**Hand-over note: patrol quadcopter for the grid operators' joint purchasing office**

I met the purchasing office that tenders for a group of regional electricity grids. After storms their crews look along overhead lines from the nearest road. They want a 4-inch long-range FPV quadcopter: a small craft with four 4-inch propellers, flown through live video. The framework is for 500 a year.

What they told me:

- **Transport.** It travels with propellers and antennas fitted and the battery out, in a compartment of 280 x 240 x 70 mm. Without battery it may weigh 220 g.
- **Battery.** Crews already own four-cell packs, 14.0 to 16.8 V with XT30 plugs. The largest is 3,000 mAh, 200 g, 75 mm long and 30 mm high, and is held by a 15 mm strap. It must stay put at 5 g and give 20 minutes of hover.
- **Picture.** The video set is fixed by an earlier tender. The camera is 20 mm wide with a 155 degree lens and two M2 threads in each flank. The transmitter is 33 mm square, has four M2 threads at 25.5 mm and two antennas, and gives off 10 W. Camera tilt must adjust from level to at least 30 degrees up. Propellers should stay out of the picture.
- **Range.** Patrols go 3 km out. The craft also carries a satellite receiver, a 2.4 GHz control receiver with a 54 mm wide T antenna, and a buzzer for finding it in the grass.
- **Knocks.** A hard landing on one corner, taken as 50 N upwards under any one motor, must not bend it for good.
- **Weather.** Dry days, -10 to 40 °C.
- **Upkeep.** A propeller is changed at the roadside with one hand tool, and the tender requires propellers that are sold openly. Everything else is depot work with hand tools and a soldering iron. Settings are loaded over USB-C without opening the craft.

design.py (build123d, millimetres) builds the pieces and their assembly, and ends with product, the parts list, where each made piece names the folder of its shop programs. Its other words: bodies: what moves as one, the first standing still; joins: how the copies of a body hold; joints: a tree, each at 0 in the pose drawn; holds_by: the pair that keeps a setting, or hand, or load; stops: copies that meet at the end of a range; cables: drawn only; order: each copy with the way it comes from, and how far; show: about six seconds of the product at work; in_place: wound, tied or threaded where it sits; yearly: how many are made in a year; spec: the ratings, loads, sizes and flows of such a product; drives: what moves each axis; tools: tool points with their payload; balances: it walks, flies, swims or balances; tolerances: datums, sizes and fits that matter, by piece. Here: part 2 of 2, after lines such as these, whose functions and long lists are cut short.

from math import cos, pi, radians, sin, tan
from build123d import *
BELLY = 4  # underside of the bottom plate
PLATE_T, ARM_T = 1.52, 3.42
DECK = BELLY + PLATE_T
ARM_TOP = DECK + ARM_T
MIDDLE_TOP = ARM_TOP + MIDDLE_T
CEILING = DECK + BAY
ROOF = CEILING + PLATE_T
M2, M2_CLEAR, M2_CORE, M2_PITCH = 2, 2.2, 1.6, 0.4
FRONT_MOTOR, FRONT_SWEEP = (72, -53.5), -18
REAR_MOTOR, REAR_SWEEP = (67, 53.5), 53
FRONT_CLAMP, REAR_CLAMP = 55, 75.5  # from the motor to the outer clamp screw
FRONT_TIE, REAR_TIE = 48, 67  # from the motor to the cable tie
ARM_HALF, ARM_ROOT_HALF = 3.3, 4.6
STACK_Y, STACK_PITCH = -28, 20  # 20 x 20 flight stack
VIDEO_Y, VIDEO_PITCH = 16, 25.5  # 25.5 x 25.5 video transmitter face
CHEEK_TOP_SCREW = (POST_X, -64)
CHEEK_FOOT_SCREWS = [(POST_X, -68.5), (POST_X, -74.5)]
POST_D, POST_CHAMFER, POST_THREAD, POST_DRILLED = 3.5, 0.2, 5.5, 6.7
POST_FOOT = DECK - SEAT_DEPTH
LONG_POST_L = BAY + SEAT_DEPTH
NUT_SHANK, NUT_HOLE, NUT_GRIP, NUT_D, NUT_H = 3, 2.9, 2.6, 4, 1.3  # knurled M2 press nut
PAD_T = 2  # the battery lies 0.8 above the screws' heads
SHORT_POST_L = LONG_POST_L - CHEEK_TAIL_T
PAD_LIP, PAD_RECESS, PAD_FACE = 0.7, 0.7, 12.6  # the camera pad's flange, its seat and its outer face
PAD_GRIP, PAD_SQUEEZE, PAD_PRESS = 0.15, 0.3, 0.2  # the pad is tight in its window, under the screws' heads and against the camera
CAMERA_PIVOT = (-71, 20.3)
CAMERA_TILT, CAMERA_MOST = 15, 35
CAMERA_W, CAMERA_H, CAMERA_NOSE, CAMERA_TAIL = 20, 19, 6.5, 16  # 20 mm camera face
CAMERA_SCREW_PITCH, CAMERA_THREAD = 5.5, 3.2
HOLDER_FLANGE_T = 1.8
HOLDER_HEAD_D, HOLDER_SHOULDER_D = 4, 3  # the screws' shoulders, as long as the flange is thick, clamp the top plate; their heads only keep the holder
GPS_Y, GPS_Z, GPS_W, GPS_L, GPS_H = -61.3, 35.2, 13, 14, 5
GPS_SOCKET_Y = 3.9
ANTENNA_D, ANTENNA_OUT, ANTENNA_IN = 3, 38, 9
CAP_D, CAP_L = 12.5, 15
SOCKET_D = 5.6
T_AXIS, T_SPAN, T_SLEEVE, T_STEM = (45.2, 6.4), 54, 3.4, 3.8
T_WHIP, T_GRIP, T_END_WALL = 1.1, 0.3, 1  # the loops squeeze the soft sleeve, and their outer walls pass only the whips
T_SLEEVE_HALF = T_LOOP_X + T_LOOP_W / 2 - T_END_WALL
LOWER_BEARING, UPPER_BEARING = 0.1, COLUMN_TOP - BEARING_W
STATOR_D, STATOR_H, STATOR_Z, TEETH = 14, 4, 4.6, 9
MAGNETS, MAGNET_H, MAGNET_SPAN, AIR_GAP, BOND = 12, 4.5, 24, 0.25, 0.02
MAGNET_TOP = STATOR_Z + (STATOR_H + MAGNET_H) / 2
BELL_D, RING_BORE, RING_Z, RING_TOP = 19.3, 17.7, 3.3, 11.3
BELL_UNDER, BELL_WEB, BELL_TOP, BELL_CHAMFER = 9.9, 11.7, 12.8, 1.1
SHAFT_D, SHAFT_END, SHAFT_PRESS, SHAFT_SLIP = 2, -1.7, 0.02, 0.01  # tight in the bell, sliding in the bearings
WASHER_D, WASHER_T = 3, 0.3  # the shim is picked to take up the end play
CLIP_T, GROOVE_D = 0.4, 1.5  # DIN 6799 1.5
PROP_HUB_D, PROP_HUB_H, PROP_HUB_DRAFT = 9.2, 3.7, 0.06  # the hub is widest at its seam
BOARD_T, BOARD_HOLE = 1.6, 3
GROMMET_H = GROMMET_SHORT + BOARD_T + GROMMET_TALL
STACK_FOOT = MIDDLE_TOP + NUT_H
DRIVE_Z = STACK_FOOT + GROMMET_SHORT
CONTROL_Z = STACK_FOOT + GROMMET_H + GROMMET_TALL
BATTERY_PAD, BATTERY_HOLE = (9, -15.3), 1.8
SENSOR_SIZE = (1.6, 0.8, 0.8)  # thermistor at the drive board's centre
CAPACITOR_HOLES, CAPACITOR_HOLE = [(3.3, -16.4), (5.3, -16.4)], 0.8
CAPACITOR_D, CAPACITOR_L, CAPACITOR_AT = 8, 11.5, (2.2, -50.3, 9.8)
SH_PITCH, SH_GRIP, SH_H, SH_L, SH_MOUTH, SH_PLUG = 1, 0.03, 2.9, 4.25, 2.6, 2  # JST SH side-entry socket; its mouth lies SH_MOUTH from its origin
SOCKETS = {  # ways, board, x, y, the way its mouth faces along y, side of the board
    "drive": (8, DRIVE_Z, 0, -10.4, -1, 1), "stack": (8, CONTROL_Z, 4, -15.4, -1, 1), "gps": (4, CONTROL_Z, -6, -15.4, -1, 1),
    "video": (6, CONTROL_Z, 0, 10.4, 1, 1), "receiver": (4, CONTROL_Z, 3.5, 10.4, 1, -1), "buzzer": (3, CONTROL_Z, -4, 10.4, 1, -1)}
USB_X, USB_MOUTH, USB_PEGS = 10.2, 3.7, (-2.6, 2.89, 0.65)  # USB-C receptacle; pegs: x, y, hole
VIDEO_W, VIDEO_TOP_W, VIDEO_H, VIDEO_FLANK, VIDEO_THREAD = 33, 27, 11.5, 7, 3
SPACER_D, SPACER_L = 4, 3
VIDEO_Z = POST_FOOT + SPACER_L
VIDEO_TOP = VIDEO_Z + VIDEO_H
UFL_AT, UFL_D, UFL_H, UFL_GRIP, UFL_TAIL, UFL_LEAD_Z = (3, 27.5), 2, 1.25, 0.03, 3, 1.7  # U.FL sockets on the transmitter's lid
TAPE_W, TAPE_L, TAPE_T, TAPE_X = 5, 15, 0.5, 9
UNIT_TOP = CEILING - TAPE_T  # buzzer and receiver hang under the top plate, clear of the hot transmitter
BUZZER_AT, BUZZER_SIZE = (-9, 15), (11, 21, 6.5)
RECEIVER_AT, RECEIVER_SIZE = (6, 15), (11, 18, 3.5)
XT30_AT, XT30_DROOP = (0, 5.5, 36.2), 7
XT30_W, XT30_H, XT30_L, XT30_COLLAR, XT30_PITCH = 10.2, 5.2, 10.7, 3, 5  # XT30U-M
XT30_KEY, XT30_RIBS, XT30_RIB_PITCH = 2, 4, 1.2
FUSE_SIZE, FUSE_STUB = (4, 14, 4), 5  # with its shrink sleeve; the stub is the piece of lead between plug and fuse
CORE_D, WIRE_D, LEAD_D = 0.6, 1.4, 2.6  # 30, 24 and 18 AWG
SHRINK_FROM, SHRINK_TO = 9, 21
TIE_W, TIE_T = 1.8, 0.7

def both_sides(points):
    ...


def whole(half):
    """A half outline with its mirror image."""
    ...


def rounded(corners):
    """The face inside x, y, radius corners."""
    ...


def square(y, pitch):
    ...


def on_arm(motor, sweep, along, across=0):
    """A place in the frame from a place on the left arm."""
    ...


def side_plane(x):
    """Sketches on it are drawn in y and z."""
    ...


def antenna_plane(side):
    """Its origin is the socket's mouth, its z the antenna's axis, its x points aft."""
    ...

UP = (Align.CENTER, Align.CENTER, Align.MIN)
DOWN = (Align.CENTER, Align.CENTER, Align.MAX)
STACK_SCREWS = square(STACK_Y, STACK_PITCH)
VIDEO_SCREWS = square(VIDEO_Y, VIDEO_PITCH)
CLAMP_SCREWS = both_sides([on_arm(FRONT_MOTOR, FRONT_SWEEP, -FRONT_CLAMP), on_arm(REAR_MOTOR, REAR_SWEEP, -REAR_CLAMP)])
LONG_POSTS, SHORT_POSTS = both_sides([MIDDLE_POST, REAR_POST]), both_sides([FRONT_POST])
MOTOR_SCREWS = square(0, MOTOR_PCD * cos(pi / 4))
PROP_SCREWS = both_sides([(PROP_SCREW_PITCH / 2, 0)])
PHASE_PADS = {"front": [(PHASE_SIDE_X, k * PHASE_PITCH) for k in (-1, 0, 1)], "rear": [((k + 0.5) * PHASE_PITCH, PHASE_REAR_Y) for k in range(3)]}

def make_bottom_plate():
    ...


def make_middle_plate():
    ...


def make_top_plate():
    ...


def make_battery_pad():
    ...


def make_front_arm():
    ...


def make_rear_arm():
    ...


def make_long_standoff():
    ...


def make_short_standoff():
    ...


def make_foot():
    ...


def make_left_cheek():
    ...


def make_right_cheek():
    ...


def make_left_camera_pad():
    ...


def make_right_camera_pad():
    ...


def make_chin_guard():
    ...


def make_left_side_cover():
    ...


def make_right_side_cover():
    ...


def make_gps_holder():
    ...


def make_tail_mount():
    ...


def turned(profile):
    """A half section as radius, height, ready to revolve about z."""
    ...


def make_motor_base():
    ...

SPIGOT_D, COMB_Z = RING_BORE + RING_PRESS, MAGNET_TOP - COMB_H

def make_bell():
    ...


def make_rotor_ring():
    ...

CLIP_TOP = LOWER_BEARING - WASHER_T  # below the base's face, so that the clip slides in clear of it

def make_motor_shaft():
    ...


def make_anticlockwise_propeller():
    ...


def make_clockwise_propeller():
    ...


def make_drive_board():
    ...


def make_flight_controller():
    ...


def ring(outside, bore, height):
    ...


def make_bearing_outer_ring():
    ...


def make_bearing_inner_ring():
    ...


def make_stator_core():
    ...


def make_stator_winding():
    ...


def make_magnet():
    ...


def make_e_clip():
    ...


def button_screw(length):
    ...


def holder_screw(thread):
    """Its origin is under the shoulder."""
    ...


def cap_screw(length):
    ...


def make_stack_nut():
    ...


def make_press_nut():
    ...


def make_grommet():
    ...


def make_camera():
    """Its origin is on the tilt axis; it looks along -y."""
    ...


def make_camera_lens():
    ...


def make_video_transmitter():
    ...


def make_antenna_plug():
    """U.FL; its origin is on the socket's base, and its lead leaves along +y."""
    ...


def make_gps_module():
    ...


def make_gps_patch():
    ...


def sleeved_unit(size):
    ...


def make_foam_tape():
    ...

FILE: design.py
def make_video_antenna():
    shoulder = ANTENNA_OUT - CAP_L
    with BuildPart() as antenna:
        revolve(turned([(0, -ANTENNA_IN), (ANTENNA_D / 2, -ANTENNA_IN), (ANTENNA_D / 2, shoulder - 4), (2.5, shoulder - 3.5), (2.7, shoulder - 1),
                        (CAP_D / 2 + 0.2, shoulder + 0.5), (CAP_D / 2 - 0.2, ANTENNA_OUT), (0, ANTENNA_OUT)]), Axis.Z)
        fillet(antenna.edges().filter_by(GeomType.CIRCLE).sort_by(SortBy.RADIUS)[-2:], 1.4)
        with Locations((0, 0, shoulder + CAP_L / 2 + 1)):
            with PolarLocations(CAP_D / 2, 4, 60):
                Box(0.7, 1.2, 8, mode=Mode.SUBTRACT)  # flutes
    return antenna.part


def make_t_antenna():
    with BuildPart() as antenna:
        Cylinder(T_WHIP / 2, T_SPAN, rotation=(0, 90, 0))
        Cylinder(T_SLEEVE / 2, 2 * T_SLEEVE_HALF, rotation=(0, 90, 0))
        with BuildSketch(Plane.XY):
            add(rounded(whole([(1.2, -T_STEM, 0.4), (1.2, -2, 0.5), (3, -1, 0.5), (3, 2, 0.8)])))
        extrude(amount=1.9, both=True)
    return antenna.part


def make_battery_plug():
    """Male XT30; its origin is where the leads' collars meet the housing."""
    pins = both_sides([(XT30_PITCH / 2, 0)])
    with BuildPart() as plug:
        with BuildSketch(Plane.XZ):
            RectangleRounded(XT30_W, XT30_H, 0.8)
        extrude(amount=-XT30_L)
        with BuildSketch(Plane.XZ):
            with Locations(pins):
                Circle(1.9)
        extrude(amount=XT30_COLLAR)
        with BuildSketch(Plane.XZ.offset(-XT30_L)):  # the shroud round the two 2 mm pins
            RectangleRounded(XT30_W - 1.2, XT30_H - 1.2, 0.4)
            with Locations(pins):
                Circle(1, mode=Mode.SUBTRACT)
        extrude(amount=6, mode=Mode.SUBTRACT)
        with Locations((0, XT30_L, XT30_H / 2)):
            Box(XT30_KEY, 3, 1.4, mode=Mode.SUBTRACT)  # notch in the shroud's mouth
        with Locations([(x, y, 0) for x, y in both_sides([(XT30_W / 2, (k + 1) * XT30_RIB_PITCH) for k in range(XT30_RIBS)])]):
            Box(0.5, XT30_RIB_PITCH / 2, XT30_H - 2, mode=Mode.SUBTRACT)  # grip
    return plug.part


def make_temperature_sensor():
    with BuildPart() as sensor:
        Box(*SENSOR_SIZE, align=UP)
    return sensor.part


def make_capacitor():
    """Drawn in the frame, with its leads bent up into the drive board."""
    x, y, z = CAPACITOR_AT
    with BuildPart() as capacitor:
        with Locations(side_plane(x).shift_origin((x, y, z))):
            Cylinder(CAPACITOR_D / 2, CAPACITOR_L, align=DOWN)
        fillet(capacitor.edges().filter_by(GeomType.CIRCLE), 0.5)
        for (hole_x, hole_y), across in zip(CAPACITOR_HOLES, (1.75, -1.75)):
            with BuildLine():
                FilletPolyline((x - 1, y + across, z), (hole_x, y + across, z), (hole_x, STACK_Y + hole_y, z), (hole_x, STACK_Y + hole_y, DRIVE_Z + BOARD_T), radius=0.7)
            with BuildSketch(side_plane(x - 1)):
                with Locations((y + across, z)):
                    Circle(0.3)
            sweep()
    return capacitor.part


def sh_socket(ways):
    """JST SH; its mouth faces +y."""
    with BuildPart() as socket:
        with Locations((0, SH_MOUTH, 0)):
            Box(ways + 2, SH_L, SH_H, align=(Align.CENTER, Align.MAX, Align.MIN))
        with Locations((0, SH_MOUTH, 0.7)):
            Box(ways + 0.6, 3, 1.8, align=(Align.CENTER, Align.MAX, Align.MIN), mode=Mode.SUBTRACT)
    return socket.part


def sh_plug(ways):
    with BuildPart() as plug:
        with Locations((0, SH_MOUTH, 0.7)):
            Box(ways + 0.6 + SH_GRIP, 3, 1.8, align=(Align.CENTER, Align.MAX, Align.MIN))
        with Locations((0, SH_MOUTH, 0.2)):
            Box(ways + 2, SH_PLUG, 2.6, align=(Align.CENTER, Align.MIN, Align.MIN))
    return plug.part


def make_usb_socket():
    with BuildPart() as socket:
        with BuildSketch(side_plane(USB_MOUTH)):
            with Locations((0, 1.6)):
                RectangleRounded(8.9, 3.2, 1.2)
        extrude(amount=-7.3)
        with BuildSketch(side_plane(USB_MOUTH)):
            with Locations((0, 1.6)):
                RectangleRounded(8.3, 2.6, 1)
                Rectangle(6.7, 0.7, mode=Mode.SUBTRACT)
        extrude(amount=-6.2, mode=Mode.SUBTRACT)
    return socket.part


def make_wire_sleeve():
    with BuildPart() as sleeve:
        with BuildSketch(side_plane(-SHRINK_FROM)):
            with Locations((0, WIRE_D / 2 + 0.35)):
                SlotOverall(3 * WIRE_D + 1.2, WIRE_D + 0.7)
                SlotOverall(3 * WIRE_D + 0.4, WIRE_D + 0.1, mode=Mode.SUBTRACT)
        extrude(amount=SHRINK_FROM - SHRINK_TO)
    return sleeve.part


def tie(inside, head_at):
    """A cable tie drawn shut round that face, with its head at that place."""
    with BuildPart() as part:
        with BuildSketch():
            add(inside)
            offset(amount=TIE_T)
        extrude(amount=TIE_W / 2, both=True)
        with BuildPart(mode=Mode.PRIVATE) as head:
            Box(3.4, 3.2, 3.4)
            fillet(head.edges(), 0.6)
        with Locations(head_at):
            add(head.part)
        extrude(inside, amount=TIE_W, both=True, mode=Mode.SUBTRACT)
    return part.part


def make_arm_tie():
    half = ARM_HALF + 0.6
    return tie(rounded(whole([(half, -ARM_T, 0.1), (half, 0.1, 0.3), (1.5 * WIRE_D + 0.6, WIRE_D + 0.7, 0.8)])), (half - 1, -ARM_T - 1.7))


def make_antenna_tie():
    return tie(Face(Wire.make_circle(SOCKET_D / 2)), (SOCKET_D / 2 + 2, 0))


# ================================================================ places
ROTORS = [  # name, motor, direction of its arm, hand, direction of the blades
    ("front left", FRONT_MOTOR, FRONT_SWEEP, 1, 23), ("front right", (-FRONT_MOTOR[0], FRONT_MOTOR[1]), 180 - FRONT_SWEEP, -1, 150),
    ("rear right", (-REAR_MOTOR[0], REAR_MOTOR[1]), 180 - REAR_SWEEP, 1, 37), ("rear left", REAR_MOTOR, REAR_SWEEP, -1, 142)]
STATORS = [Location((*motor, ARM_TOP), way) for _, motor, way, _, _ in ROTORS]
BELLS = [Location((*motor, ARM_TOP), blades) for _, motor, _, _, blades in ROTORS]
TIES = [FRONT_TIE, FRONT_TIE, REAR_TIE, REAR_TIE]
FLIP = Rot(180, 0, 0)
CAMERA = Pos(0, *CAMERA_PIVOT) * Rot(-CAMERA_TILT, 0, 0)
XT30 = Pos(XT30_AT) * Rot(-XT30_DROOP, 0, 0)
FUSE = XT30 * Pos(XT30_PITCH / 2, -XT30_COLLAR - FUSE_STUB - FUSE_SIZE[1] / 2, FUSE_SIZE[2] / 2)  # in line with the left lead, the positive one
GPS = Pos(0, GPS_Y, GPS_Z)
GPS_SOCKET = Pos(0, GPS_SOCKET_Y, 0) * Rot(0, 180, 0)  # under the module


def socket_place(name):
    _, board, x, y, way, side = SOCKETS[name]
    return Pos(x, STACK_Y + y, board + BOARD_T * (side > 0)) * Rot(0, 0, 90 - 90 * way) * Rot(0, 90 - 90 * side, 0)


if __name__ == "__main__":
    front_arm, rear_arm, foot = make_front_arm(), make_rear_arm(), make_foot()
    long_standoff, short_standoff = make_long_standoff(), make_short_standoff()
    base, core, winding, bell = make_motor_base(), make_stator_core(), make_stator_winding(), make_bell()
    rotor_ring, shaft, magnet, clip = make_rotor_ring(), make_motor_shaft(), make_magnet(), make_e_clip()
    outer_race, inner_race, washer = make_bearing_outer_ring(), make_bearing_inner_ring(), ring(WASHER_D, SHAFT_D + 0.05, WASHER_T)
    anticlockwise, clockwise = make_anticlockwise_propeller(), make_clockwise_propeller()
    screw_4, screw_5, screw_6, screw_22 = (button_screw(length) for length in (4, 5, 6, 22))
    short_holder_screw, long_holder_screw = holder_screw(4), holder_screw(8)
    cap_screw_6, cap_screw_8, press_nut, stack_nut, grommet = cap_screw(6), cap_screw(8), make_press_nut(), make_stack_nut(), make_grommet()
    spacer, tape, antenna, antenna_plug = ring(SPACER_D, M2_CLEAR, SPACER_L), make_foam_tape(), make_video_antenna(), make_antenna_plug()
    sleeve, arm_tie, antenna_tie = make_wire_sleeve(), make_arm_tie(), make_antenna_tie()
    socket, plug = {n: sh_socket(n) for n in (3, 4, 6, 8)}, {n: sh_plug(n) for n in (3, 4, 6, 8)}
    assembly = Compound(children=[
        Pos(0, 0, BELLY) * make_bottom_plate(),  # Bottom plate-1
        Pos(0, 0, ARM_TOP) * make_middle_plate(),  # Middle plate-1
        Pos(0, 0, CEILING) * make_top_plate(),  # Top plate-1
        Pos(0, 0, ROOF) * make_battery_pad(),  # Battery pad-1
        STATORS[0] * Pos(0, 0, -ARM_T) * front_arm,  # Front arm-1
        STATORS[1] * FLIP * front_arm,  # Front arm-2
        STATORS[2] * FLIP * rear_arm,  # Rear arm-1
        STATORS[3] * Pos(0, 0, -ARM_T) * rear_arm,  # Rear arm-2
        *[at * Pos(0, 0, -ARM_TOP) * foot for at in STATORS],  # Foot
        *[Pos(x, y, POST_FOOT) * long_standoff for x, y in LONG_POSTS],  # Long standoff
        *[Pos(x, y, POST_FOOT) * short_standoff for x, y in SHORT_POSTS],  # Short standoff
        Location() * make_left_cheek(),  # Left cheek-1
        Location() * make_right_cheek(),  # Right cheek-1
        Location() * make_left_camera_pad(),  # Left camera pad-1
        Location() * make_right_camera_pad(),  # Right camera pad-1
        Location() * make_chin_guard(),  # Chin guard-1
        Location() * make_left_side_cover(),  # Left side cover-1
        Location() * make_right_side_cover(),  # Right side cover-1
        Location() * make_gps_holder(),  # GPS holder-1
        Location() * make_tail_mount(),  # Tail mount-1
        *[at * base for at in STATORS],  # Motor base
        *[at * core for at in STATORS],  # Stator core
        *[at * winding for at in STATORS],  # Stator winding
        *[at * Pos(0, 0, z) * outer_race for at in STATORS for z in (LOWER_BEARING, UPPER_BEARING)],  # Bearing outer ring
        *[at * Pos(0, 0, z) * inner_race for at in BELLS for z in (LOWER_BEARING, UPPER_BEARING)],  # Bearing inner ring
        *[at * bell for at in BELLS],  # Bell
        *[at * rotor_ring for at in BELLS],  # Rotor ring
        *[at * Rot(0, 0, k * 360 / MAGNETS - MAGNET_SPAN / 2) * magnet for at in BELLS for k in range(MAGNETS)],  # Magnet
        *[at * shaft for at in BELLS],  # Motor shaft
        *[at * Pos(0, 0, CLIP_TOP) * washer for at in BELLS],  # Shaft washer
        *[at * Pos(0, 0, CLIP_TOP - CLIP_T) * clip for at in BELLS],  # E-clip
        *[at * Pos(0, 0, BELL_TOP) * anticlockwise for at in BELLS[::2]],  # Anticlockwise propeller
        *[at * Pos(0, 0, BELL_TOP) * clockwise for at in BELLS[1::2]],  # Clockwise propeller
        *[at * Pos(x, y, BELL_TOP + PROP_HUB_H) * cap_screw_6 for at in BELLS for x, y in PROP_SCREWS],  # Propeller screw
        *[at * Pos(x, y, -ARM_T) * FLIP * cap_screw_6 for at in STATORS for x, y in MOTOR_SCREWS],  # Motor screw
        *[Pos(x, y, MIDDLE_TOP) * press_nut for x, y in CLAMP_SCREWS + STACK_SCREWS],  # Press nut
        *[Pos(x, y, BELLY) * FLIP * cap_screw_8 for x, y in CLAMP_SCREWS],  # Arm screw
        *[Pos(x, y, BELLY) * FLIP * screw_22 for x, y in STACK_SCREWS],  # Stack screw
        *[Pos(x, y, BELLY) * FLIP * screw_6 for x, y in LONG_POSTS + SHORT_POSTS],  # Standoff screw
        *[Pos(x, y, BELLY) * FLIP * screw_4 for x, y in both_sides(CHEEK_FOOT_SCREWS)],  # Cheek screw
        *[Pos(x, y, BELLY) * FLIP * screw_6 for x, y in VIDEO_SCREWS],  # Transmitter screw
        *[Pos(x, y, ROOF) * screw_6 for x, y in LONG_POSTS],  # Top screw
        *[Pos(x, y, ROOF) * short_holder_screw for x, y in both_sides([CHEEK_TOP_SCREW])],  # Holder screw
        *[Pos(x, y, ROOF) * long_holder_screw for x, y in SHORT_POSTS],  # Long holder screw
        *[CAMERA * Pos(side * (PAD_FACE - PAD_SQUEEZE), y, 0) * Rot(0, side * 90, 0) * screw_5 for side in (1, -1) for y in (0, CAMERA_SCREW_PITCH)],  # Camera screw
        CAMERA * make_camera(),  # Camera-1
        CAMERA * make_camera_lens(),  # Camera lens-1
        Pos(0, STACK_Y, DRIVE_Z) * make_drive_board(),  # Drive board-1
        Pos(0, STACK_Y, CONTROL_Z) * make_flight_controller(),  # Flight controller-1
        *[Pos(x, y, STACK_FOOT) * grommet for x, y in STACK_SCREWS],  # Grommet
        *[Pos(x, y, STACK_FOOT + 2 * GROMMET_H) * FLIP * grommet for x, y in STACK_SCREWS],  # Grommet
        *[Pos(x, y, STACK_FOOT + 2 * GROMMET_H) * stack_nut for x, y in STACK_SCREWS],  # Stack nut
        Location() * make_capacitor(),  # Capacitor-1
        Pos(0, STACK_Y, DRIVE_Z + BOARD_T) * make_temperature_sensor(),  # Temperature sensor-1
        *[socket_place(name) * socket[8] for name in ("drive", "stack")],  # Stack socket
        *[socket_place(name) * plug[8] for name in ("drive", "stack")],  # Stack plug
        *[socket_place(name) * socket[4] for name in ("gps", "receiver")],  # Serial socket
        *[socket_place(name) * plug[4] for name in ("gps", "receiver")],  # Serial plug
        socket_place("video") * socket[6],  # Video socket-1
        socket_place("video") * plug[6],  # Video plug-1
        socket_place("buzzer") * socket[3],  # Buzzer socket-1
        socket_place("buzzer") * plug[3],  # Buzzer plug-1
        Pos(USB_X, STACK_Y, CONTROL_Z + BOARD_T) * make_usb_socket(),  # USB socket-1
        *[Pos(x, y, POST_FOOT) * spacer for x, y in VIDEO_SCREWS],  # Transmitter spacer
        Pos(0, VIDEO_Y, VIDEO_Z) * make_video_transmitter(),  # Video transmitter-1
        *[Pos(x, y, CEILING) * tape for x, y in ((-TAPE_X, BUZZER_AT[1]), (TAPE_X, RECEIVER_AT[1]))],  # Foam tape
        Pos(CAPACITOR_AT[0] - 3.5, CAPACITOR_AT[1], DECK + TAPE_T) * Rot(0, 0, 90) * tape,  # Foam tape-3
        Pos(*BUZZER_AT, UNIT_TOP) * sleeved_unit(BUZZER_SIZE),  # Buzzer-1
        Pos(*RECEIVER_AT, UNIT_TOP) * sleeved_unit(RECEIVER_SIZE),  # Receiver-1
        GPS * make_gps_module(),  # GPS module-1
        GPS * make_gps_patch(),  # GPS patch-1
        GPS * GPS_SOCKET * plug[4],  # GPS plug-1
        *[antenna_plane(side).location * antenna for side in (1, -1)],  # Video antenna
        *[Pos(x, y, VIDEO_TOP) * antenna_plug for x, y in both_sides([UFL_AT])],  # Antenna plug
        *[antenna_plane(side).location * Pos(0, 0, -2) * antenna_tie for side in (1, -1)],  # Antenna tie
        Pos(0, *T_AXIS) * make_t_antenna(),  # T antenna-1
        XT30 * make_battery_plug(),  # Battery plug-1
        FUSE * sleeved_unit(FUSE_SIZE),  # Battery fuse-1
        *[at * sleeve for at in STATORS],  # Wire sleeve
        *[at * Pos(-along, 0, 0) * Rot(90, way, 0) * arm_tie for at, along, way in zip(STATORS, TIES, (90, -90, 90, -90))],  # Arm tie
    ])


# ================================================================ product
def copies(name, count, first=1):
    return [f"{name}-{k}" for k in range(first, first + count)]


def tapped(start, end, male=False):
    return {"male": male, "d": M2, "pitch": M2_PITCH, "from": list(start), "to": list(end)}


def made(folder, material, finish, **more):
    return {"folder": folder, "material": material, "finish": finish, **more}


def bought(name, material, finish, grams, **more):
    return {"bought": name, "material": material, "finish": finish, "grams": grams, **more}


def button(length, finish="steel", locked=True):
    name = f"ISO 7380 button head socket screw M2x{length}" + f" {LOCKED}" * locked
    return bought(name, "steel", finish, round(0.06 + 0.02 * length, 2), threads=[tapped((0, 0, 0), (0, 0, -length), True)])


def shouldered(length):
    return bought(f"button head step screw M2x{length}, shoulder {HOLDER_SHOULDER_D} x {HOLDER_FLANGE_T}", "steel", "steel", round(0.16 + 0.02 * length, 2),
                  threads=[tapped((0, 0, 0), (0, 0, -length), True)])


# A rear arm carries 25 MPa at full thrust and 310 MPa under a 50 N blow at its motor, against a yield of 500, and rings at 125 Hz.
FRAME = "aluminium 7075-T6"
PRINTED = "PA12"
LOCKED = "with nylon thread lock patch"  # not on the screws of the top plate, so that these come undone and the standoffs stay
ALLOY = "aluminium 7075-T6"
STATOR = "wound motor stator 1404, 9 slots, 3000 KV, 16.8 V 12 A"
PROPELLER = "two-blade propeller 4024 (4 x 2.4 inch), T-mount with 1.5 bore, polycarbonate, balanced"  # a stock size, which the pilot replaces from any shop
BEARING = "ball bearing MR52ZZ 2 x 5 x 2.5"
VIDEO_CAMERA = "digital FPV camera, 20 mm, 155 degree lens, fed by its coaxial lead"
GPS_UNIT = "GPS module M10 with patch antenna and JST SH socket, 5 V 0.2 W"
PIECES = {
    "Bottom plate": made("bottom_plate", FRAME, "black anodised"),
    "Middle plate": made("middle_plate", FRAME, "black anodised"),
    "Top plate": made("top_plate", FRAME, "black anodised"),
    "Front arm": made("front_arm", FRAME, "black anodised"),
    "Rear arm": made("rear_arm", FRAME, "black anodised"),
    "Battery pad": made("battery_pad", "rubber EPDM", "black rubber"),
    "Foot": made("foot", "TPU", "#1d1d20 plastic"),
    "Long standoff": made("long_standoff", ALLOY, "black anodised", threads=[tapped((0, 0, 0), (0, 0, POST_THREAD)), tapped((0, 0, LONG_POST_L), (0, 0, LONG_POST_L - POST_THREAD))]),
    "Short standoff": made("short_standoff", ALLOY, "black anodised",
                           threads=[tapped((0, 0, 0), (0, 0, POST_THREAD)), tapped((0, 0, SHORT_POST_L), (0, 0, SHORT_POST_L - POST_THREAD))]),
    "Left cheek": made("left_cheek", ALLOY, "aluminium"),
    "Right cheek": made("right_cheek", ALLOY, "aluminium"),
    "Left camera pad": made("left_camera_pad", "silicone", "black rubber"),
    "Right camera pad": made("right_camera_pad", "silicone", "black rubber"),
    "Chin guard": made("chin_guard", PRINTED, "#1d1d20 plastic"),
    "Left side cover": made("left_side_cover", PRINTED, "#26282c plastic"),
    "Right side cover": made("right_side_cover", PRINTED, "#26282c plastic"),
    "GPS holder": made("gps_holder", PRINTED, "#1d1d20 plastic"),
    "Tail mount": made("tail_mount", PRINTED, "#1d1d20 plastic"),
    "Motor base": made("motor_base", ALLOY, "black anodised"),
    "Bell": made("bell", ALLOY, "grey anodised"),
    "Rotor ring": made("rotor_ring", "free-cutting steel 11SMnPb30", "#2e3038 paint"),
    "Motor shaft": made("motor_shaft", "stainless steel 420", "stainless steel"),
    "Drive board": made("drive_board", "FR4", "black plastic"),
    "Flight controller": made("flight_controller", "FR4", "black plastic"),
    "Anticlockwise propeller": bought(f"{PROPELLER}, anticlockwise", "PC", "clear", 1.2),
    "Clockwise propeller": bought(f"{PROPELLER}, clockwise", "PC", "clear", 1.2),
    "Stator core": bought(STATOR, "silicon steel", "dark grey paint", 2),
    "Stator winding": bought(STATOR, "copper", "copper", 1.7),
    "Magnet": bought(f"arc magnet N52SH 17.7 x 14.5 x {MAGNET_H}, {MAGNET_SPAN} degrees", "neodymium", "nickel", 0.18),
    "Bearing outer ring": bought(BEARING, "steel", "steel", 0.13),
    "Bearing inner ring": bought(BEARING, "steel", "steel", 0.07),
    "Shaft washer": bought("shim washer 2 x 3 x 0.3", "brass", "brass", 0.01),
    "E-clip": {"bought": "DIN6799 1.5"},
    "Propeller screw": {"bought": f"ISO4762 M2x6 {LOCKED}", "finish": "blackened steel"},
    "Motor screw": {"bought": f"ISO4762 M2x6 {LOCKED}", "finish": "blackened steel"},
    "Arm screw": {"bought": f"ISO4762 M2x8 {LOCKED}", "finish": "blackened steel"},
    "Stack screw": button(22, "blackened steel"),
    "Standoff screw": button(6),
    "Cheek screw": button(4),
    "Transmitter screw": button(6),
    "Top screw": button(6, locked=False),
    "Holder screw": shouldered(4),
    "Long holder screw": shouldered(8),
    "Camera screw": button(5, "blackened steel"),
    "Stack nut": {"bought": "ISO10511 M2"},
    "Press nut": bought(f"knurled press nut M2, shank {NUT_SHANK} x {NUT_GRIP}", "steel", "blackened steel", 0.17, threads=[tapped((0, 0, NUT_H), (0, 0, -NUT_GRIP))]),
    "Grommet": bought("flight stack damping grommet M2, for a 3 mm hole, 5.5 long and squeezed to 5", "silicone", "red rubber", 0.06),
    "Transmitter spacer": bought("round spacer M2 x 3, bore 2.2, outside 4, nylon", "PA6", "black plastic", 0.03),
    "Camera": bought(VIDEO_CAMERA, "aluminium", "#1d1f23 paint", 10,
                     threads=[tapped((s * CAMERA_W / 2, y, 0), (s * (CAMERA_W / 2 - CAMERA_THREAD), y, 0)) for s in (1, -1) for y in (0, CAMERA_SCREW_PITCH)]),
    "Camera lens": bought(VIDEO_CAMERA, "glass", "#0c0d10 plastic", 2),
    "Video transmitter": bought("digital video transmitter 5.8 GHz, 7.4 to 25.2 V, 10 W", "aluminium", "#24282d paint", 22,
                                threads=[tapped((x, y, 0), (x, y, VIDEO_THREAD)) for x, y in square(0, VIDEO_PITCH)]),
    "Video antenna": bought("circular polarised antenna 5.8 GHz with U.FL lead", "TPE", "#26272b plastic", 2.2),
    "Antenna plug": bought("U.FL plug for 1.13 coaxial lead", "brass", "brass", 0.04),
    "Receiver": bought("control receiver 2.4 GHz in shrink sleeve, 5 V 0.5 W", "FR4", "black plastic", 1.2),
    "T antenna": bought("T dipole antenna 2.4 GHz with U.FL lead", "TPE", "#1d1d20 plastic", 0.9),
    "Buzzer": bought("lost-model buzzer in shrink sleeve, 5 V 0.3 W", "ABS", "#1d1d20 plastic", 2.7),
    "Foam tape": bought(f"double-sided foam tape {TAPE_W} x {TAPE_L} x {TAPE_T}", "foam", "dark grey rubber", 0.02),
    "GPS module": bought(GPS_UNIT, "FR4", "#8d8672 plastic", 1.2),
    "GPS patch": bought(GPS_UNIT, "ceramic", "silver", 1.6),
    "GPS plug": bought("JST SH plug SHR-04V-S", "PA6", "white plastic", 0.08),
    "Battery plug": bought("battery plug XT30U-M, male, 30 A", "PA6", "#26272b plastic", 1.2),
    "Battery fuse": bought("ceramic fuse 40 A, 10.1 x 3.1 x 3.1, in shrink sleeve", "ceramic", "black plastic", 0.5),
    "Temperature sensor": bought("NTC thermistor 10 kOhm, 1.6 x 0.8 x 0.8", "ceramic", "black plastic", 0.01),
    "Capacitor": bought("electrolytic capacitor 220 uF 35 V, low ESR, 8 x 11.5", "aluminium", "black plastic", 1),
    "USB socket": bought("USB-C receptacle GCT USB4110", "stainless steel", "stainless steel", 0.5),
    **{f"{name} socket": bought(f"JST SH socket SM0{ways}B-SRSS-TB", "PA6", "white plastic", 0.03 * ways) for name, ways in (("Stack", 8), ("Video", 6), ("Serial", 4), ("Buzzer", 3))},
    **{f"{name} plug": bought(f"JST SH plug SHR-0{ways}V-S", "PA6", "white plastic", 0.02 * ways) for name, ways in (("Stack", 8), ("Video", 6), ("Serial", 4), ("Buzzer", 3))},
    "Wire sleeve": bought("heat-shrink sleeve 4 x 12", "HDPE", "#26272b plastic", 0.05, flexible=True),
    "Arm tie": bought("cable tie 1.8 x 60, nylon", "PA6", "#1d1d20 plastic", 0.1, flexible=True),
    "Antenna tie": bought("cable tie 1.8 x 60, nylon", "PA6", "#1d1d20 plastic", 0.1, flexible=True),
}
ARMS = ["Front arm-1", "Front arm-2", "Rear arm-1", "Rear arm-2"]
PROPELLERS = ["Anticlockwise propeller-1", "Clockwise propeller-1", "Anticlockwise propeller-2", "Clockwise propeller-2"]
ABOVE, BELOW, LEFT, RIGHT, FORE, AFT = (0, 0, 1), (0, 0, -1), (1, 0, 0), (-1, 0, 0), (0, -1, 0), (0, 1, 0)


def put(names, way=None, travel=0):
    step = {"put": [names] if isinstance(names, str) else names}
    return {**step, "from": list(way), "travel": travel} if way else step


def heading(angle):
    return cos(radians(angle)), sin(radians(angle)), 0


def motor_steps(k):
    """Motor k, 1 to 4, is built aside. The magnets go up to the floors of their pockets, north and south in turn."""
    # The finished rotor is balanced in two planes to 0.015 g mm (G6.3), with epoxy putty in the bell's hollow and under the magnets; the putty isn't drawn
    rotor = [put(f"Bell-{k}"), put(f"Motor shaft-{k}", BELOW, 10), put(f"Rotor ring-{k}", BELOW, 15), put(copies("Magnet", MAGNETS, MAGNETS * (k - 1) + 1), BELOW, 12)]
    return [{"group": f"rotor {k}", "steps": rotor}, {"group": f"motor {k}", "steps": [
        put(f"Motor base-{k}"),
        put([f"Bearing outer ring-{2 * k - 1}", f"Bearing inner ring-{2 * k - 1}"], BELOW, 5),
        put([f"Bearing outer ring-{2 * k}", f"Bearing inner ring-{2 * k}"], ABOVE, 5),
        put([f"Stator core-{k}", f"Stator winding-{k}"], ABOVE, 8),
        put(f"@rotor {k}", ABOVE, 14), put(f"Shaft washer-{k}", BELOW, 4), put(f"E-clip-{k}", heading(ROTORS[k - 1][4] + 180), 12)]},
        put(f"@motor {k}", ABOVE, 8), put(copies("Motor screw", 4, 4 * k - 3), BELOW, 8), put(f"Foot-{k}", heading(ROTORS[k - 1][2]), 10)]


def cable(d, finish, points):
    """points: x, y, z on the frame, or a body's name before them."""
    bodies = [p[0] if isinstance(p[0], str) else "frame" for p in points]
    at = [Vector(*p[-3:]) for p in points]
    legs = [(b - a).normalized() for a, b in zip(at, at[1:])]
    ways = [legs[0], *(a + b for a, b in zip(legs, legs[1:])), legs[-1]]
    return {"d": d, "finish": finish, "through": [[body, list(p), list(way.normalized())] for body, p, way in zip(bodies, at, ways)]}


def motor_wires():
    """Three phases a motor: from the winding along the arm, in an arch through the side cover's notch, and from above onto their lands at the drive board's edge."""
    lying, on_land = WIRE_D / 2, DRIVE_Z + BOARD_T + WIRE_D / 2
    over = on_land + WIRE_D  # over the transistors, and over a wire that has landed
    inside = {"front": [[(14.5, -35.2, 15.7), (12.6, -32.2, over), (12.7, -27.5, over)], [(15.7, -34.2, 16.3), (14.4, -31.5, 16.6)], [(17.8, -33.9, 15.2)]],
              "rear": [[(15, -13.2, 15.8), (10, -12.8, over), (6, -11.4, over)], [(15, -11.7, 15.7), (10.2, -11.2, over)], [(15.2, -9.8, 15.5)]]}
    for end, motor, sweep, tie_at, clamp in (("front", FRONT_MOTOR, FRONT_SWEEP, FRONT_TIE, FRONT_CLAMP), ("rear", REAR_MOTOR, REAR_SWEEP, REAR_TIE, REAR_CLAMP)):
        run = [(5.2, 2.9), (7.5, 1.5), (SHRINK_FROM + 0.5, lying + 0.35), (SHRINK_FROM + 2, lying + 0.35), (SHRINK_TO, lying + 0.35), (SHRINK_TO + 6, lying),
               (SHRINK_TO + 10, lying), (tie_at - 9, lying), (tie_at - 5, lying), (tie_at - 1, lying + 0.1), (tie_at + 3, 2.4), (clamp + 0.5, 5.4)]
        pads = PHASE_PADS[end][::-1] if end == "front" else PHASE_PADS[end]
        for k, (way_in, (x, y)) in enumerate(zip(inside[end], pads)):
            points = [(*on_arm(motor, sweep, -along, (k - 1) * WIRE_D), ARM_TOP + z) for along, z in run] + way_in + [(x, STACK_Y + y, on_land)]
            for side in (1, -1):
                yield cable(WIRE_D, "black rubber", [(side * px, py, pz) for px, py, pz in points])


def plug_tail(name):
    """Where the wires leave that plug, and a point straight behind it."""
    return [tuple((socket_place(name) * Pos(0, SH_MOUTH + SH_PLUG + out, 1.5)).position) for out in (0, 0.8)]


def lead(colours, start, between, end):
    """Cores side by side: at the plugs' pitch at both ends, and touching between."""
    colours = colours.split()
    for k, colour in enumerate(colours):
        across = k - (len(colours) - 1) / 2
        yield cable(CORE_D, f"{colour} plastic", [(x + across * pitch, y, z) for points, pitch in ((start, SH_PITCH), (between, CORE_D), (end, SH_PITCH)) for x, y, z in points])


def behind_plug(x, out):
    """A place on a battery lead's axis, so far behind the plug's collar."""
    return tuple((XT30 * Pos(x, -XT30_COLLAR - out, 0)).position)


def battery_lead(side):
    """The left one is positive, and ends at the fuse."""
    x, fuse_end = side * XT30_PITCH / 2, FUSE_STUB + FUSE_SIZE[1]
    end = [behind_plug(x, fuse_end + 3), behind_plug(x, fuse_end)] if side > 0 else [(x, -16, 39.2), (x, -4, 37.3), behind_plug(x, 0)]
    return cable(LEAD_D, "black rubber", [(side * BATTERY_PAD[0], STACK_Y + BATTERY_PAD[1], DRIVE_Z + BOARD_T + 1.3), (side * 8.1, -49.6, 18.9), (side * 6.1, -52.2, 23.9),
                                          (side * 3, -50.7, 29.5), (x, -45, 35.6), (x, -33, 39.3), *end])


def antenna_lead(side):
    plane, (x, y) = antenna_plane(side), UFL_AT
    return cable(1.1, "black rubber", [tuple(plane.from_local_coords((0, 0, -ANTENNA_IN - z))) for z in (0, 0.5)]
                 + [(side * 2.5, 39.4, 16.9), (side * 2.5, 34.3, 19.8), (side * x, y + UFL_TAIL + 0.8, VIDEO_TOP + UFL_LEAD_Z), (side * x, y + UFL_TAIL, VIDEO_TOP + UFL_LEAD_Z)])


def unit_end(at, size, way):
    """Where a lead leaves the front (-1) or the rear (1) of a unit under the top plate."""
    return at[0], at[1] + way * size[1] / 2, UNIT_TOP - size[2] / 2

def service_loop(side):
    """An S behind the flight controller, so that the top plate can be lifted or stood on its edge with its two units plugged in."""
    bends = [(4.2, -9, 17.7), (5, -6, 17.7), (5.5, -4.3, 18.4), (5.8, -3.6, 20), (6, -4.3, 21.6), (6.2, -6, 22.3), (6.2, -13, 22.3),
             (6.2, -14.7, 23), (6.2, -15.4, 24.6), (6.2, -14.7, 26.2), (6.2, -13, 26.9), (6.2, -9, 26.9)]
    return [(side * x, y, z) for x, y, z in bends]


def on_camera(x, y, z):
    return ("camera", *(CAMERA * Pos(x, y, z)).position)


# Rails and loads
#   battery, 14.0 to 16.8 V: XT30 plug, two 18 AWG leads, the positive one with a 40 A fuse, drive board and its capacitor. 6 A in a hover, 18 A at rated torque and 27 A with all four at full speed.
#     The shunt is read through Kelvin taps, and by it the controller holds bursts to the plug's 30 A; it sounds the buzzer at 14.0 V.
#     Pulling the plug cuts everything.
#   four motors, 6 A steady and 12 A peak each: three half bridges of the drive board, three 24 AWG wires; no brake or encoder, the idle phase gives the rotor's place.
#     The peak is the winding's current while a rotor speeds up; the battery gives only the bridge's share of it, 7 A at half speed.
#   battery behind a 1.5 A fuse, 0.85 A: stack lead to the flight controller, with the current reading and four motor signals; on through the video lead to the transmitter, 0.7 A.
#   5 V, 2 A, converter on the flight controller: GPS 0.04 A and receiver 0.1 A on serial ports, buzzer 0.06 A on a transistor.
#   3.3 V, a regulator on each board: processors, gyro, barometer and shunt amplifier. The camera is fed by the transmitter through its coaxial lead.
#   stop: the radio's arm switch, or loss of the link, stops the motor signals.
#   heat: from 100 degrees C at its thermistor the drive board lowers the motors' current, to 4 A each at 120 and no further, so that the craft can still land.
CABLES = [
    *motor_wires(), battery_lead(1), battery_lead(-1), antenna_lead(1), antenna_lead(-1),
    cable(LEAD_D, "black rubber", [behind_plug(XT30_PITCH / 2, FUSE_STUB), behind_plug(XT30_PITCH / 2, 0)]),  # from the fuse to the plug
    *lead("red black white black white white white white", plug_tail("drive"), [(0, -47.8, 16.2), (-0.5, -51.6, 17.2), (1.8, -53.3, 19.2), (3.1, -51.9, 21.4)], plug_tail("stack")[::-1]),
    *lead("red black white yellow", plug_tail("gps"), [(-5, -51.1, 22.1), (-0.9, -53.5, 23.2), (0, -49.9, 30.9), (0, -50.7, 32.8)], [(0, GPS_Y + GPS_SOCKET_Y + SH_MOUTH + SH_PLUG, GPS_Z - SH_H / 2)]),
    *lead("yellow black grey white black red", plug_tail("video"), [(0.5, -7.5, 21), (0.5, -3.5, 16.5)], [(0.5, VIDEO_Y - VIDEO_W / 2, 14.5)]),
    *lead("red black white yellow", plug_tail("receiver"), service_loop(1), [unit_end(RECEIVER_AT, RECEIVER_SIZE, -1)]),
    *lead("red yellow black", plug_tail("buzzer"), service_loop(-1), [unit_end(BUZZER_AT, BUZZER_SIZE, -1)]),
    cable(1.1, "black rubber", [unit_end(RECEIVER_AT, RECEIVER_SIZE, 1), (6.5, 31, 26.8), (5.2, 34.2, 27), (2, 35.5, 27.1), (-1.2, 34.2, 27), (-2.5, 31, 26.7),  # a turn of slack for lifting the top plate
                                (-1.2, 27.8, 26.2), (2, 26.5, 25.7), (5, 27.7, 25.2), (6.2, 30.6, 24.6), (5, 33.5, 24), (2.4, 35.2, 22.6), (0.5, 35.8, 19.6),
                                (0, 35.5, 16), (0, 35.6, 11.5), (0, 38.3, 7.4), (0, T_AXIS[0] - T_STEM, T_AXIS[1])]),
    cable(1.4, "black rubber", [on_camera(2, CAMERA_TAIL, 5), on_camera(2, CAMERA_TAIL + 1, 6.1), (2, -50.3, 23.9), (2.2, -45.5, 24.9),
                                (1.1, -42.6, 24.7), (-0.7, -40.8, 24.2), (-5.6, -38, 23.6), (-7.8, -34.4, 23.4),
                                (-7.4, -30.1, 23.6), (-0.3, -22.2, 24.2), (0.1, -18.1, 24.6), (-3, -12, 24.9),  # slack for the tilt, 3 under the way of the battery strap
                                (-3.5, -6, 23.5), (-3.5, -3, 18.5), (-3.5, VIDEO_Y - VIDEO_W / 2, 17)]),
]
# A propeller gives about 3 N at 30,000 rpm. With the 200 g pack the craft hovers at 17,000 rpm and 0.008 N m.
# At 30,000 rpm a blade pulls 100 N and its root carries 17 MPa, against a yield of 60.
RATED, PEAK, FULL_SPEED = 0.018, 0.037, 180000  # N m at 6 A and 12 A, less 0.4 A idle, with 3000 rpm a volt; degrees a second, 30,000 rpm


def spin(turns):
    return {f"{name} rotor": hand * 360 * turns for name, _, _, hand, _ in ROTORS}


product = {
    "name": "4-inch long-range FPV quadcopter",
    "yearly": 500,
    "pieces": PIECES,
    "bodies": {
        "frame": ["Bottom plate-1"],
        "camera": ["Camera-1", "Camera lens-1", *copies("Camera screw", 4)],
        **{f"{ROTORS[k - 1][0]} rotor": [f"Bell-{k}", f"Rotor ring-{k}", f"Motor shaft-{k}", f"Shaft washer-{k}", f"E-clip-{k}", PROPELLERS[k - 1],
                                         *copies("Magnet", MAGNETS, MAGNETS * (k - 1) + 1), *copies("Bearing inner ring", 2, 2 * k - 1),
                                         *copies("Propeller screw", 2, 2 * k - 1)] for k in range(1, 5)}},
    "joins": [
        *[[nut, "Middle plate-1", "press"] for nut in copies("Press nut", 8)],
        *[join for k in range(1, 5) for join in (
            [f"Foot-{k}", ARMS[k - 1], "snap"], [f"Arm tie-{k}", ARMS[k - 1], "tie"], [f"Stator core-{k}", f"Motor base-{k}", "glue"],
            [f"Bearing outer ring-{2 * k - 1}", f"Motor base-{k}", "press"], [f"Bearing outer ring-{2 * k}", f"Motor base-{k}", "press"],  # with retaining compound
            [f"Motor shaft-{k}", f"Bell-{k}", "press"], [f"Rotor ring-{k}", f"Bell-{k}", "press"], [f"E-clip-{k}", f"Motor shaft-{k}", "snap"])],
        *[[f"Magnet-{n + 1}", f"Rotor ring-{n // MAGNETS + 1}", "glue"] for n in range(4 * MAGNETS)],
        ["Capacitor-1", "Drive board-1", "solder"], ["Temperature sensor-1", "Drive board-1", "solder"], ["Stack socket-1", "Drive board-1", "solder"],
        *[[name, "Flight controller-1", "solder"] for name in ("Stack socket-2", "Serial socket-1", "Serial socket-2", "Video socket-1", "Buzzer socket-1", "USB socket-1")],
        *[[name, name.replace("plug", "socket"), "press"] for name in ("Stack plug-1", "Stack plug-2", "Serial plug-1", "Serial plug-2", "Video plug-1", "Buzzer plug-1")],  # friction locks, undone by hand
        ["GPS plug-1", "GPS module-1", "press"], *[[name, "Video transmitter-1", "press"] for name in copies("Antenna plug", 2)],
        ["Left side cover-1", "Short standoff-1", "press"], ["Left side cover-1", "Long standoff-1", "press"], ["Tail mount-1", "Long standoff-3", "press"],
        ["Right side cover-1", "Short standoff-2", "press"], ["Right side cover-1", "Long standoff-2", "press"], ["Tail mount-1", "Long standoff-4", "press"],
        ["Foam tape-1", "Top plate-1", "glue"], ["Foam tape-2", "Top plate-1", "glue"], ["Buzzer-1", "Foam tape-1", "glue"], ["Receiver-1", "Foam tape-2", "glue"],
        ["Foam tape-3", "Bottom plate-1", "glue"], ["Capacitor-1", "Foam tape-3", "glue"],
        ["Camera lens-1", "Camera-1", "glue"],  # its maker screws the lens in and cements it
        ["GPS module-1", "GPS holder-1", "glue"], ["Battery pad-1", "Top plate-1", "glue"], ["T antenna-1", "Tail mount-1", "snap"],
        *[join for k in (1, 2) for join in ([f"Video antenna-{k}", "Tail mount-1", "clamp"], [f"Antenna tie-{k}", "Tail mount-1", "tie"])]],
    "joints": [
        *[{"name": f"{name} rotor", "type": "hinge", "on": "frame", "moves": f"{name} rotor", "at": [*motor, ARM_TOP + STATOR_Z], "axis": [0, 0, 1]} for name, motor, *_ in ROTORS],
        {"name": "camera tilt", "type": "hinge", "on": "frame", "moves": "camera", "at": [0, *CAMERA_PIVOT], "axis": [-1, 0, 0],
         "range": [-CAMERA_TILT, CAMERA_MOST - CAMERA_TILT], "holds_by": ["Left camera pad-1", "Camera-1"]}],
    "stops": [{"joint": "camera tilt", "at": end, "between": ["Camera screw-2", "Left camera pad-1"]} for end in (-CAMERA_TILT, CAMERA_MOST - CAMERA_TILT)],
    "drives": [{"joint": f"{ROTORS[k - 1][0]} rotor", "by": [f"Stator core-{k}", f"Magnet-{MAGNETS * (k - 1) + 1}"], "rated": RATED, "peak": PEAK, "speed": FULL_SPEED, "brake": False}
               for k in range(1, 5)],
    "tools": [{"on": "Battery pad-1", "at": [0, -10, ROOF + PAD_T], "payload_kg": 0.2}],  # the pilot's battery, on a strap through the top plate's slots
    "balances": True,  # it flies
    "tolerances": {name: {"features": [{"at": [size / 2, 0, (MAGNET_TOP + RING_TOP) / 2], "size": band}]} for name, size, band in (("Bell", SPIGOT_D, "h7"), ("Rotor ring", RING_BORE, "H7"))},
    "cables": CABLES,
    "order": [
        put("Middle plate-1"), put(copies("Press nut", 8), ABOVE, 5),
        *[put(name, BELOW, 6) for name in ARMS], put("Bottom plate-1", BELOW, 6),  # on its back, each arm on the shanks of two nuts
        put(copies("Arm screw", 4), BELOW, 10), put(copies("Stack screw", 4), BELOW, 22),
        *[step for post, screw in zip(copies("Long standoff", 4) + copies("Short standoff", 2), copies("Standoff screw", 6)) for step in (put(post, ABOVE, 22), put(screw, BELOW, 8))],
        *[step for k in range(1, 5) for step in motor_steps(k)],
        {"put": copies("Wire sleeve", 4), "in_place": "threaded"},
        {"group": "drive board", "steps": [put("Drive board-1"), put(["Stack socket-1", "Temperature sensor-1"], ABOVE, 4), put("Capacitor-1", BELOW, 5), put(copies("Grommet", 4), ABOVE, 6)]},
        put("Foam tape-3", ABOVE, 8), put("@drive board", ABOVE, 25), put("Stack plug-1", FORE, 8),
        {"put": copies("Arm tie", 4), "in_place": "tied"},  # once the motor wires are soldered onto the open top of the board
        {"group": "flight controller", "steps": [
            put("Flight controller-1"), put(["Stack socket-2", "Serial socket-1", "Video socket-1", "USB socket-1"], ABOVE, 4), put(["Serial socket-2", "Buzzer socket-1"], BELOW, 4),
            put(copies("Grommet", 4, 5), BELOW, 6), put(["Serial plug-2", "Buzzer plug-1"], AFT, 5)]},  # receiver and buzzer lie aside on their leads
        put("@flight controller", ABOVE, 15), put(copies("Stack nut", 4), ABOVE, 8), put(["Stack plug-2", "Serial plug-1"], FORE, 5),
        put(copies("Transmitter spacer", 4), ABOVE, 5), put("Video transmitter-1", ABOVE, 24), put(copies("Transmitter screw", 4), BELOW, 8), put("Video plug-1", AFT, 5),
        put(["Left side cover-1", "Right side cover-1"], ABOVE, 25),
        {"group": "tail", "steps": [put("Tail mount-1"), put("T antenna-1", BELOW, 6),
                                    *[put(f"Video antenna-{k}", tuple(antenna_plane(side).z_dir), 12) for k, side in ((1, 1), (2, -1))]]},
        put("@tail", ABOVE, 27), put(copies("Antenna plug", 2), ABOVE, 12), {"put": copies("Antenna tie", 2), "in_place": "tied"},
        {"group": "cage", "steps": [put("Right cheek-1"), put("Right camera pad-1", LEFT, 5), put("Chin guard-1", LEFT, 5), put(["Camera-1", "Camera lens-1"], ABOVE, 25),
                                    put("Left camera pad-1", LEFT, 5), put("Left cheek-1", LEFT, 6),
                                    put(copies("Camera screw", 2), LEFT, 7), put(copies("Camera screw", 2, 3), RIGHT, 7)]},
        put("@cage", FORE, 35), put(copies("Cheek screw", 4), BELOW, 6),
        {"group": "top", "steps": [put("Top plate-1"), put(copies("Foam tape", 2), BELOW, 4), put(["Buzzer-1", "Receiver-1"], BELOW, 6)]},
        put("@top", ABOVE, 10), put(copies("Top screw", 4), ABOVE, 8),
        {"group": "gps", "steps": [put("GPS holder-1"), put(["GPS module-1", "GPS patch-1"], ABOVE, 10)]}, put("@gps", ABOVE, 8),
        put(copies("Holder screw", 2) + copies("Long holder screw", 2), ABOVE, 12), put("GPS plug-1", AFT, 6), put("Battery pad-1", ABOVE, 12),
        put(["Battery plug-1", "Battery fuse-1"], ABOVE, 10),  # they are soldered on with the drive board and drawn through the top plate's window
        put(PROPELLERS, ABOVE, 6), put(copies("Propeller screw", 8), ABOVE, 8)],
    "show": [{"move": {"camera tilt": -CAMERA_TILT}, "seconds": 0.6}, {"move": {"camera tilt": CAMERA_MOST - CAMERA_TILT}, "seconds": 0.9},
             {"move": spin(1), "seconds": 1.5}, {"move": spin(9), "seconds": 3, "steady": True}],
    "spec": {"grams": 180,
             "volts": 16.8, "watts": 400,
             "loads": [{"on": f"Bell-{k}", "newtons": 4, "way": [0, 0, 1], "at": [*ROTORS[k - 1][1], ARM_TOP + BELL_TOP]} for k in range(1, 5)]
             + [{"on": "Top plate-1", "newtons": 10, "way": [0, 0, -1], "at": [0, STACK_Y, ROOF]}]
             + [{"on": ARMS[k], "newtons": 50, "way": [0, 0, 1], "at": [*ROTORS[k][1], DECK]} for k in (0, 3)]},  # full thrust; the 200 g pack at 5 g; a hard landing on one arm
}
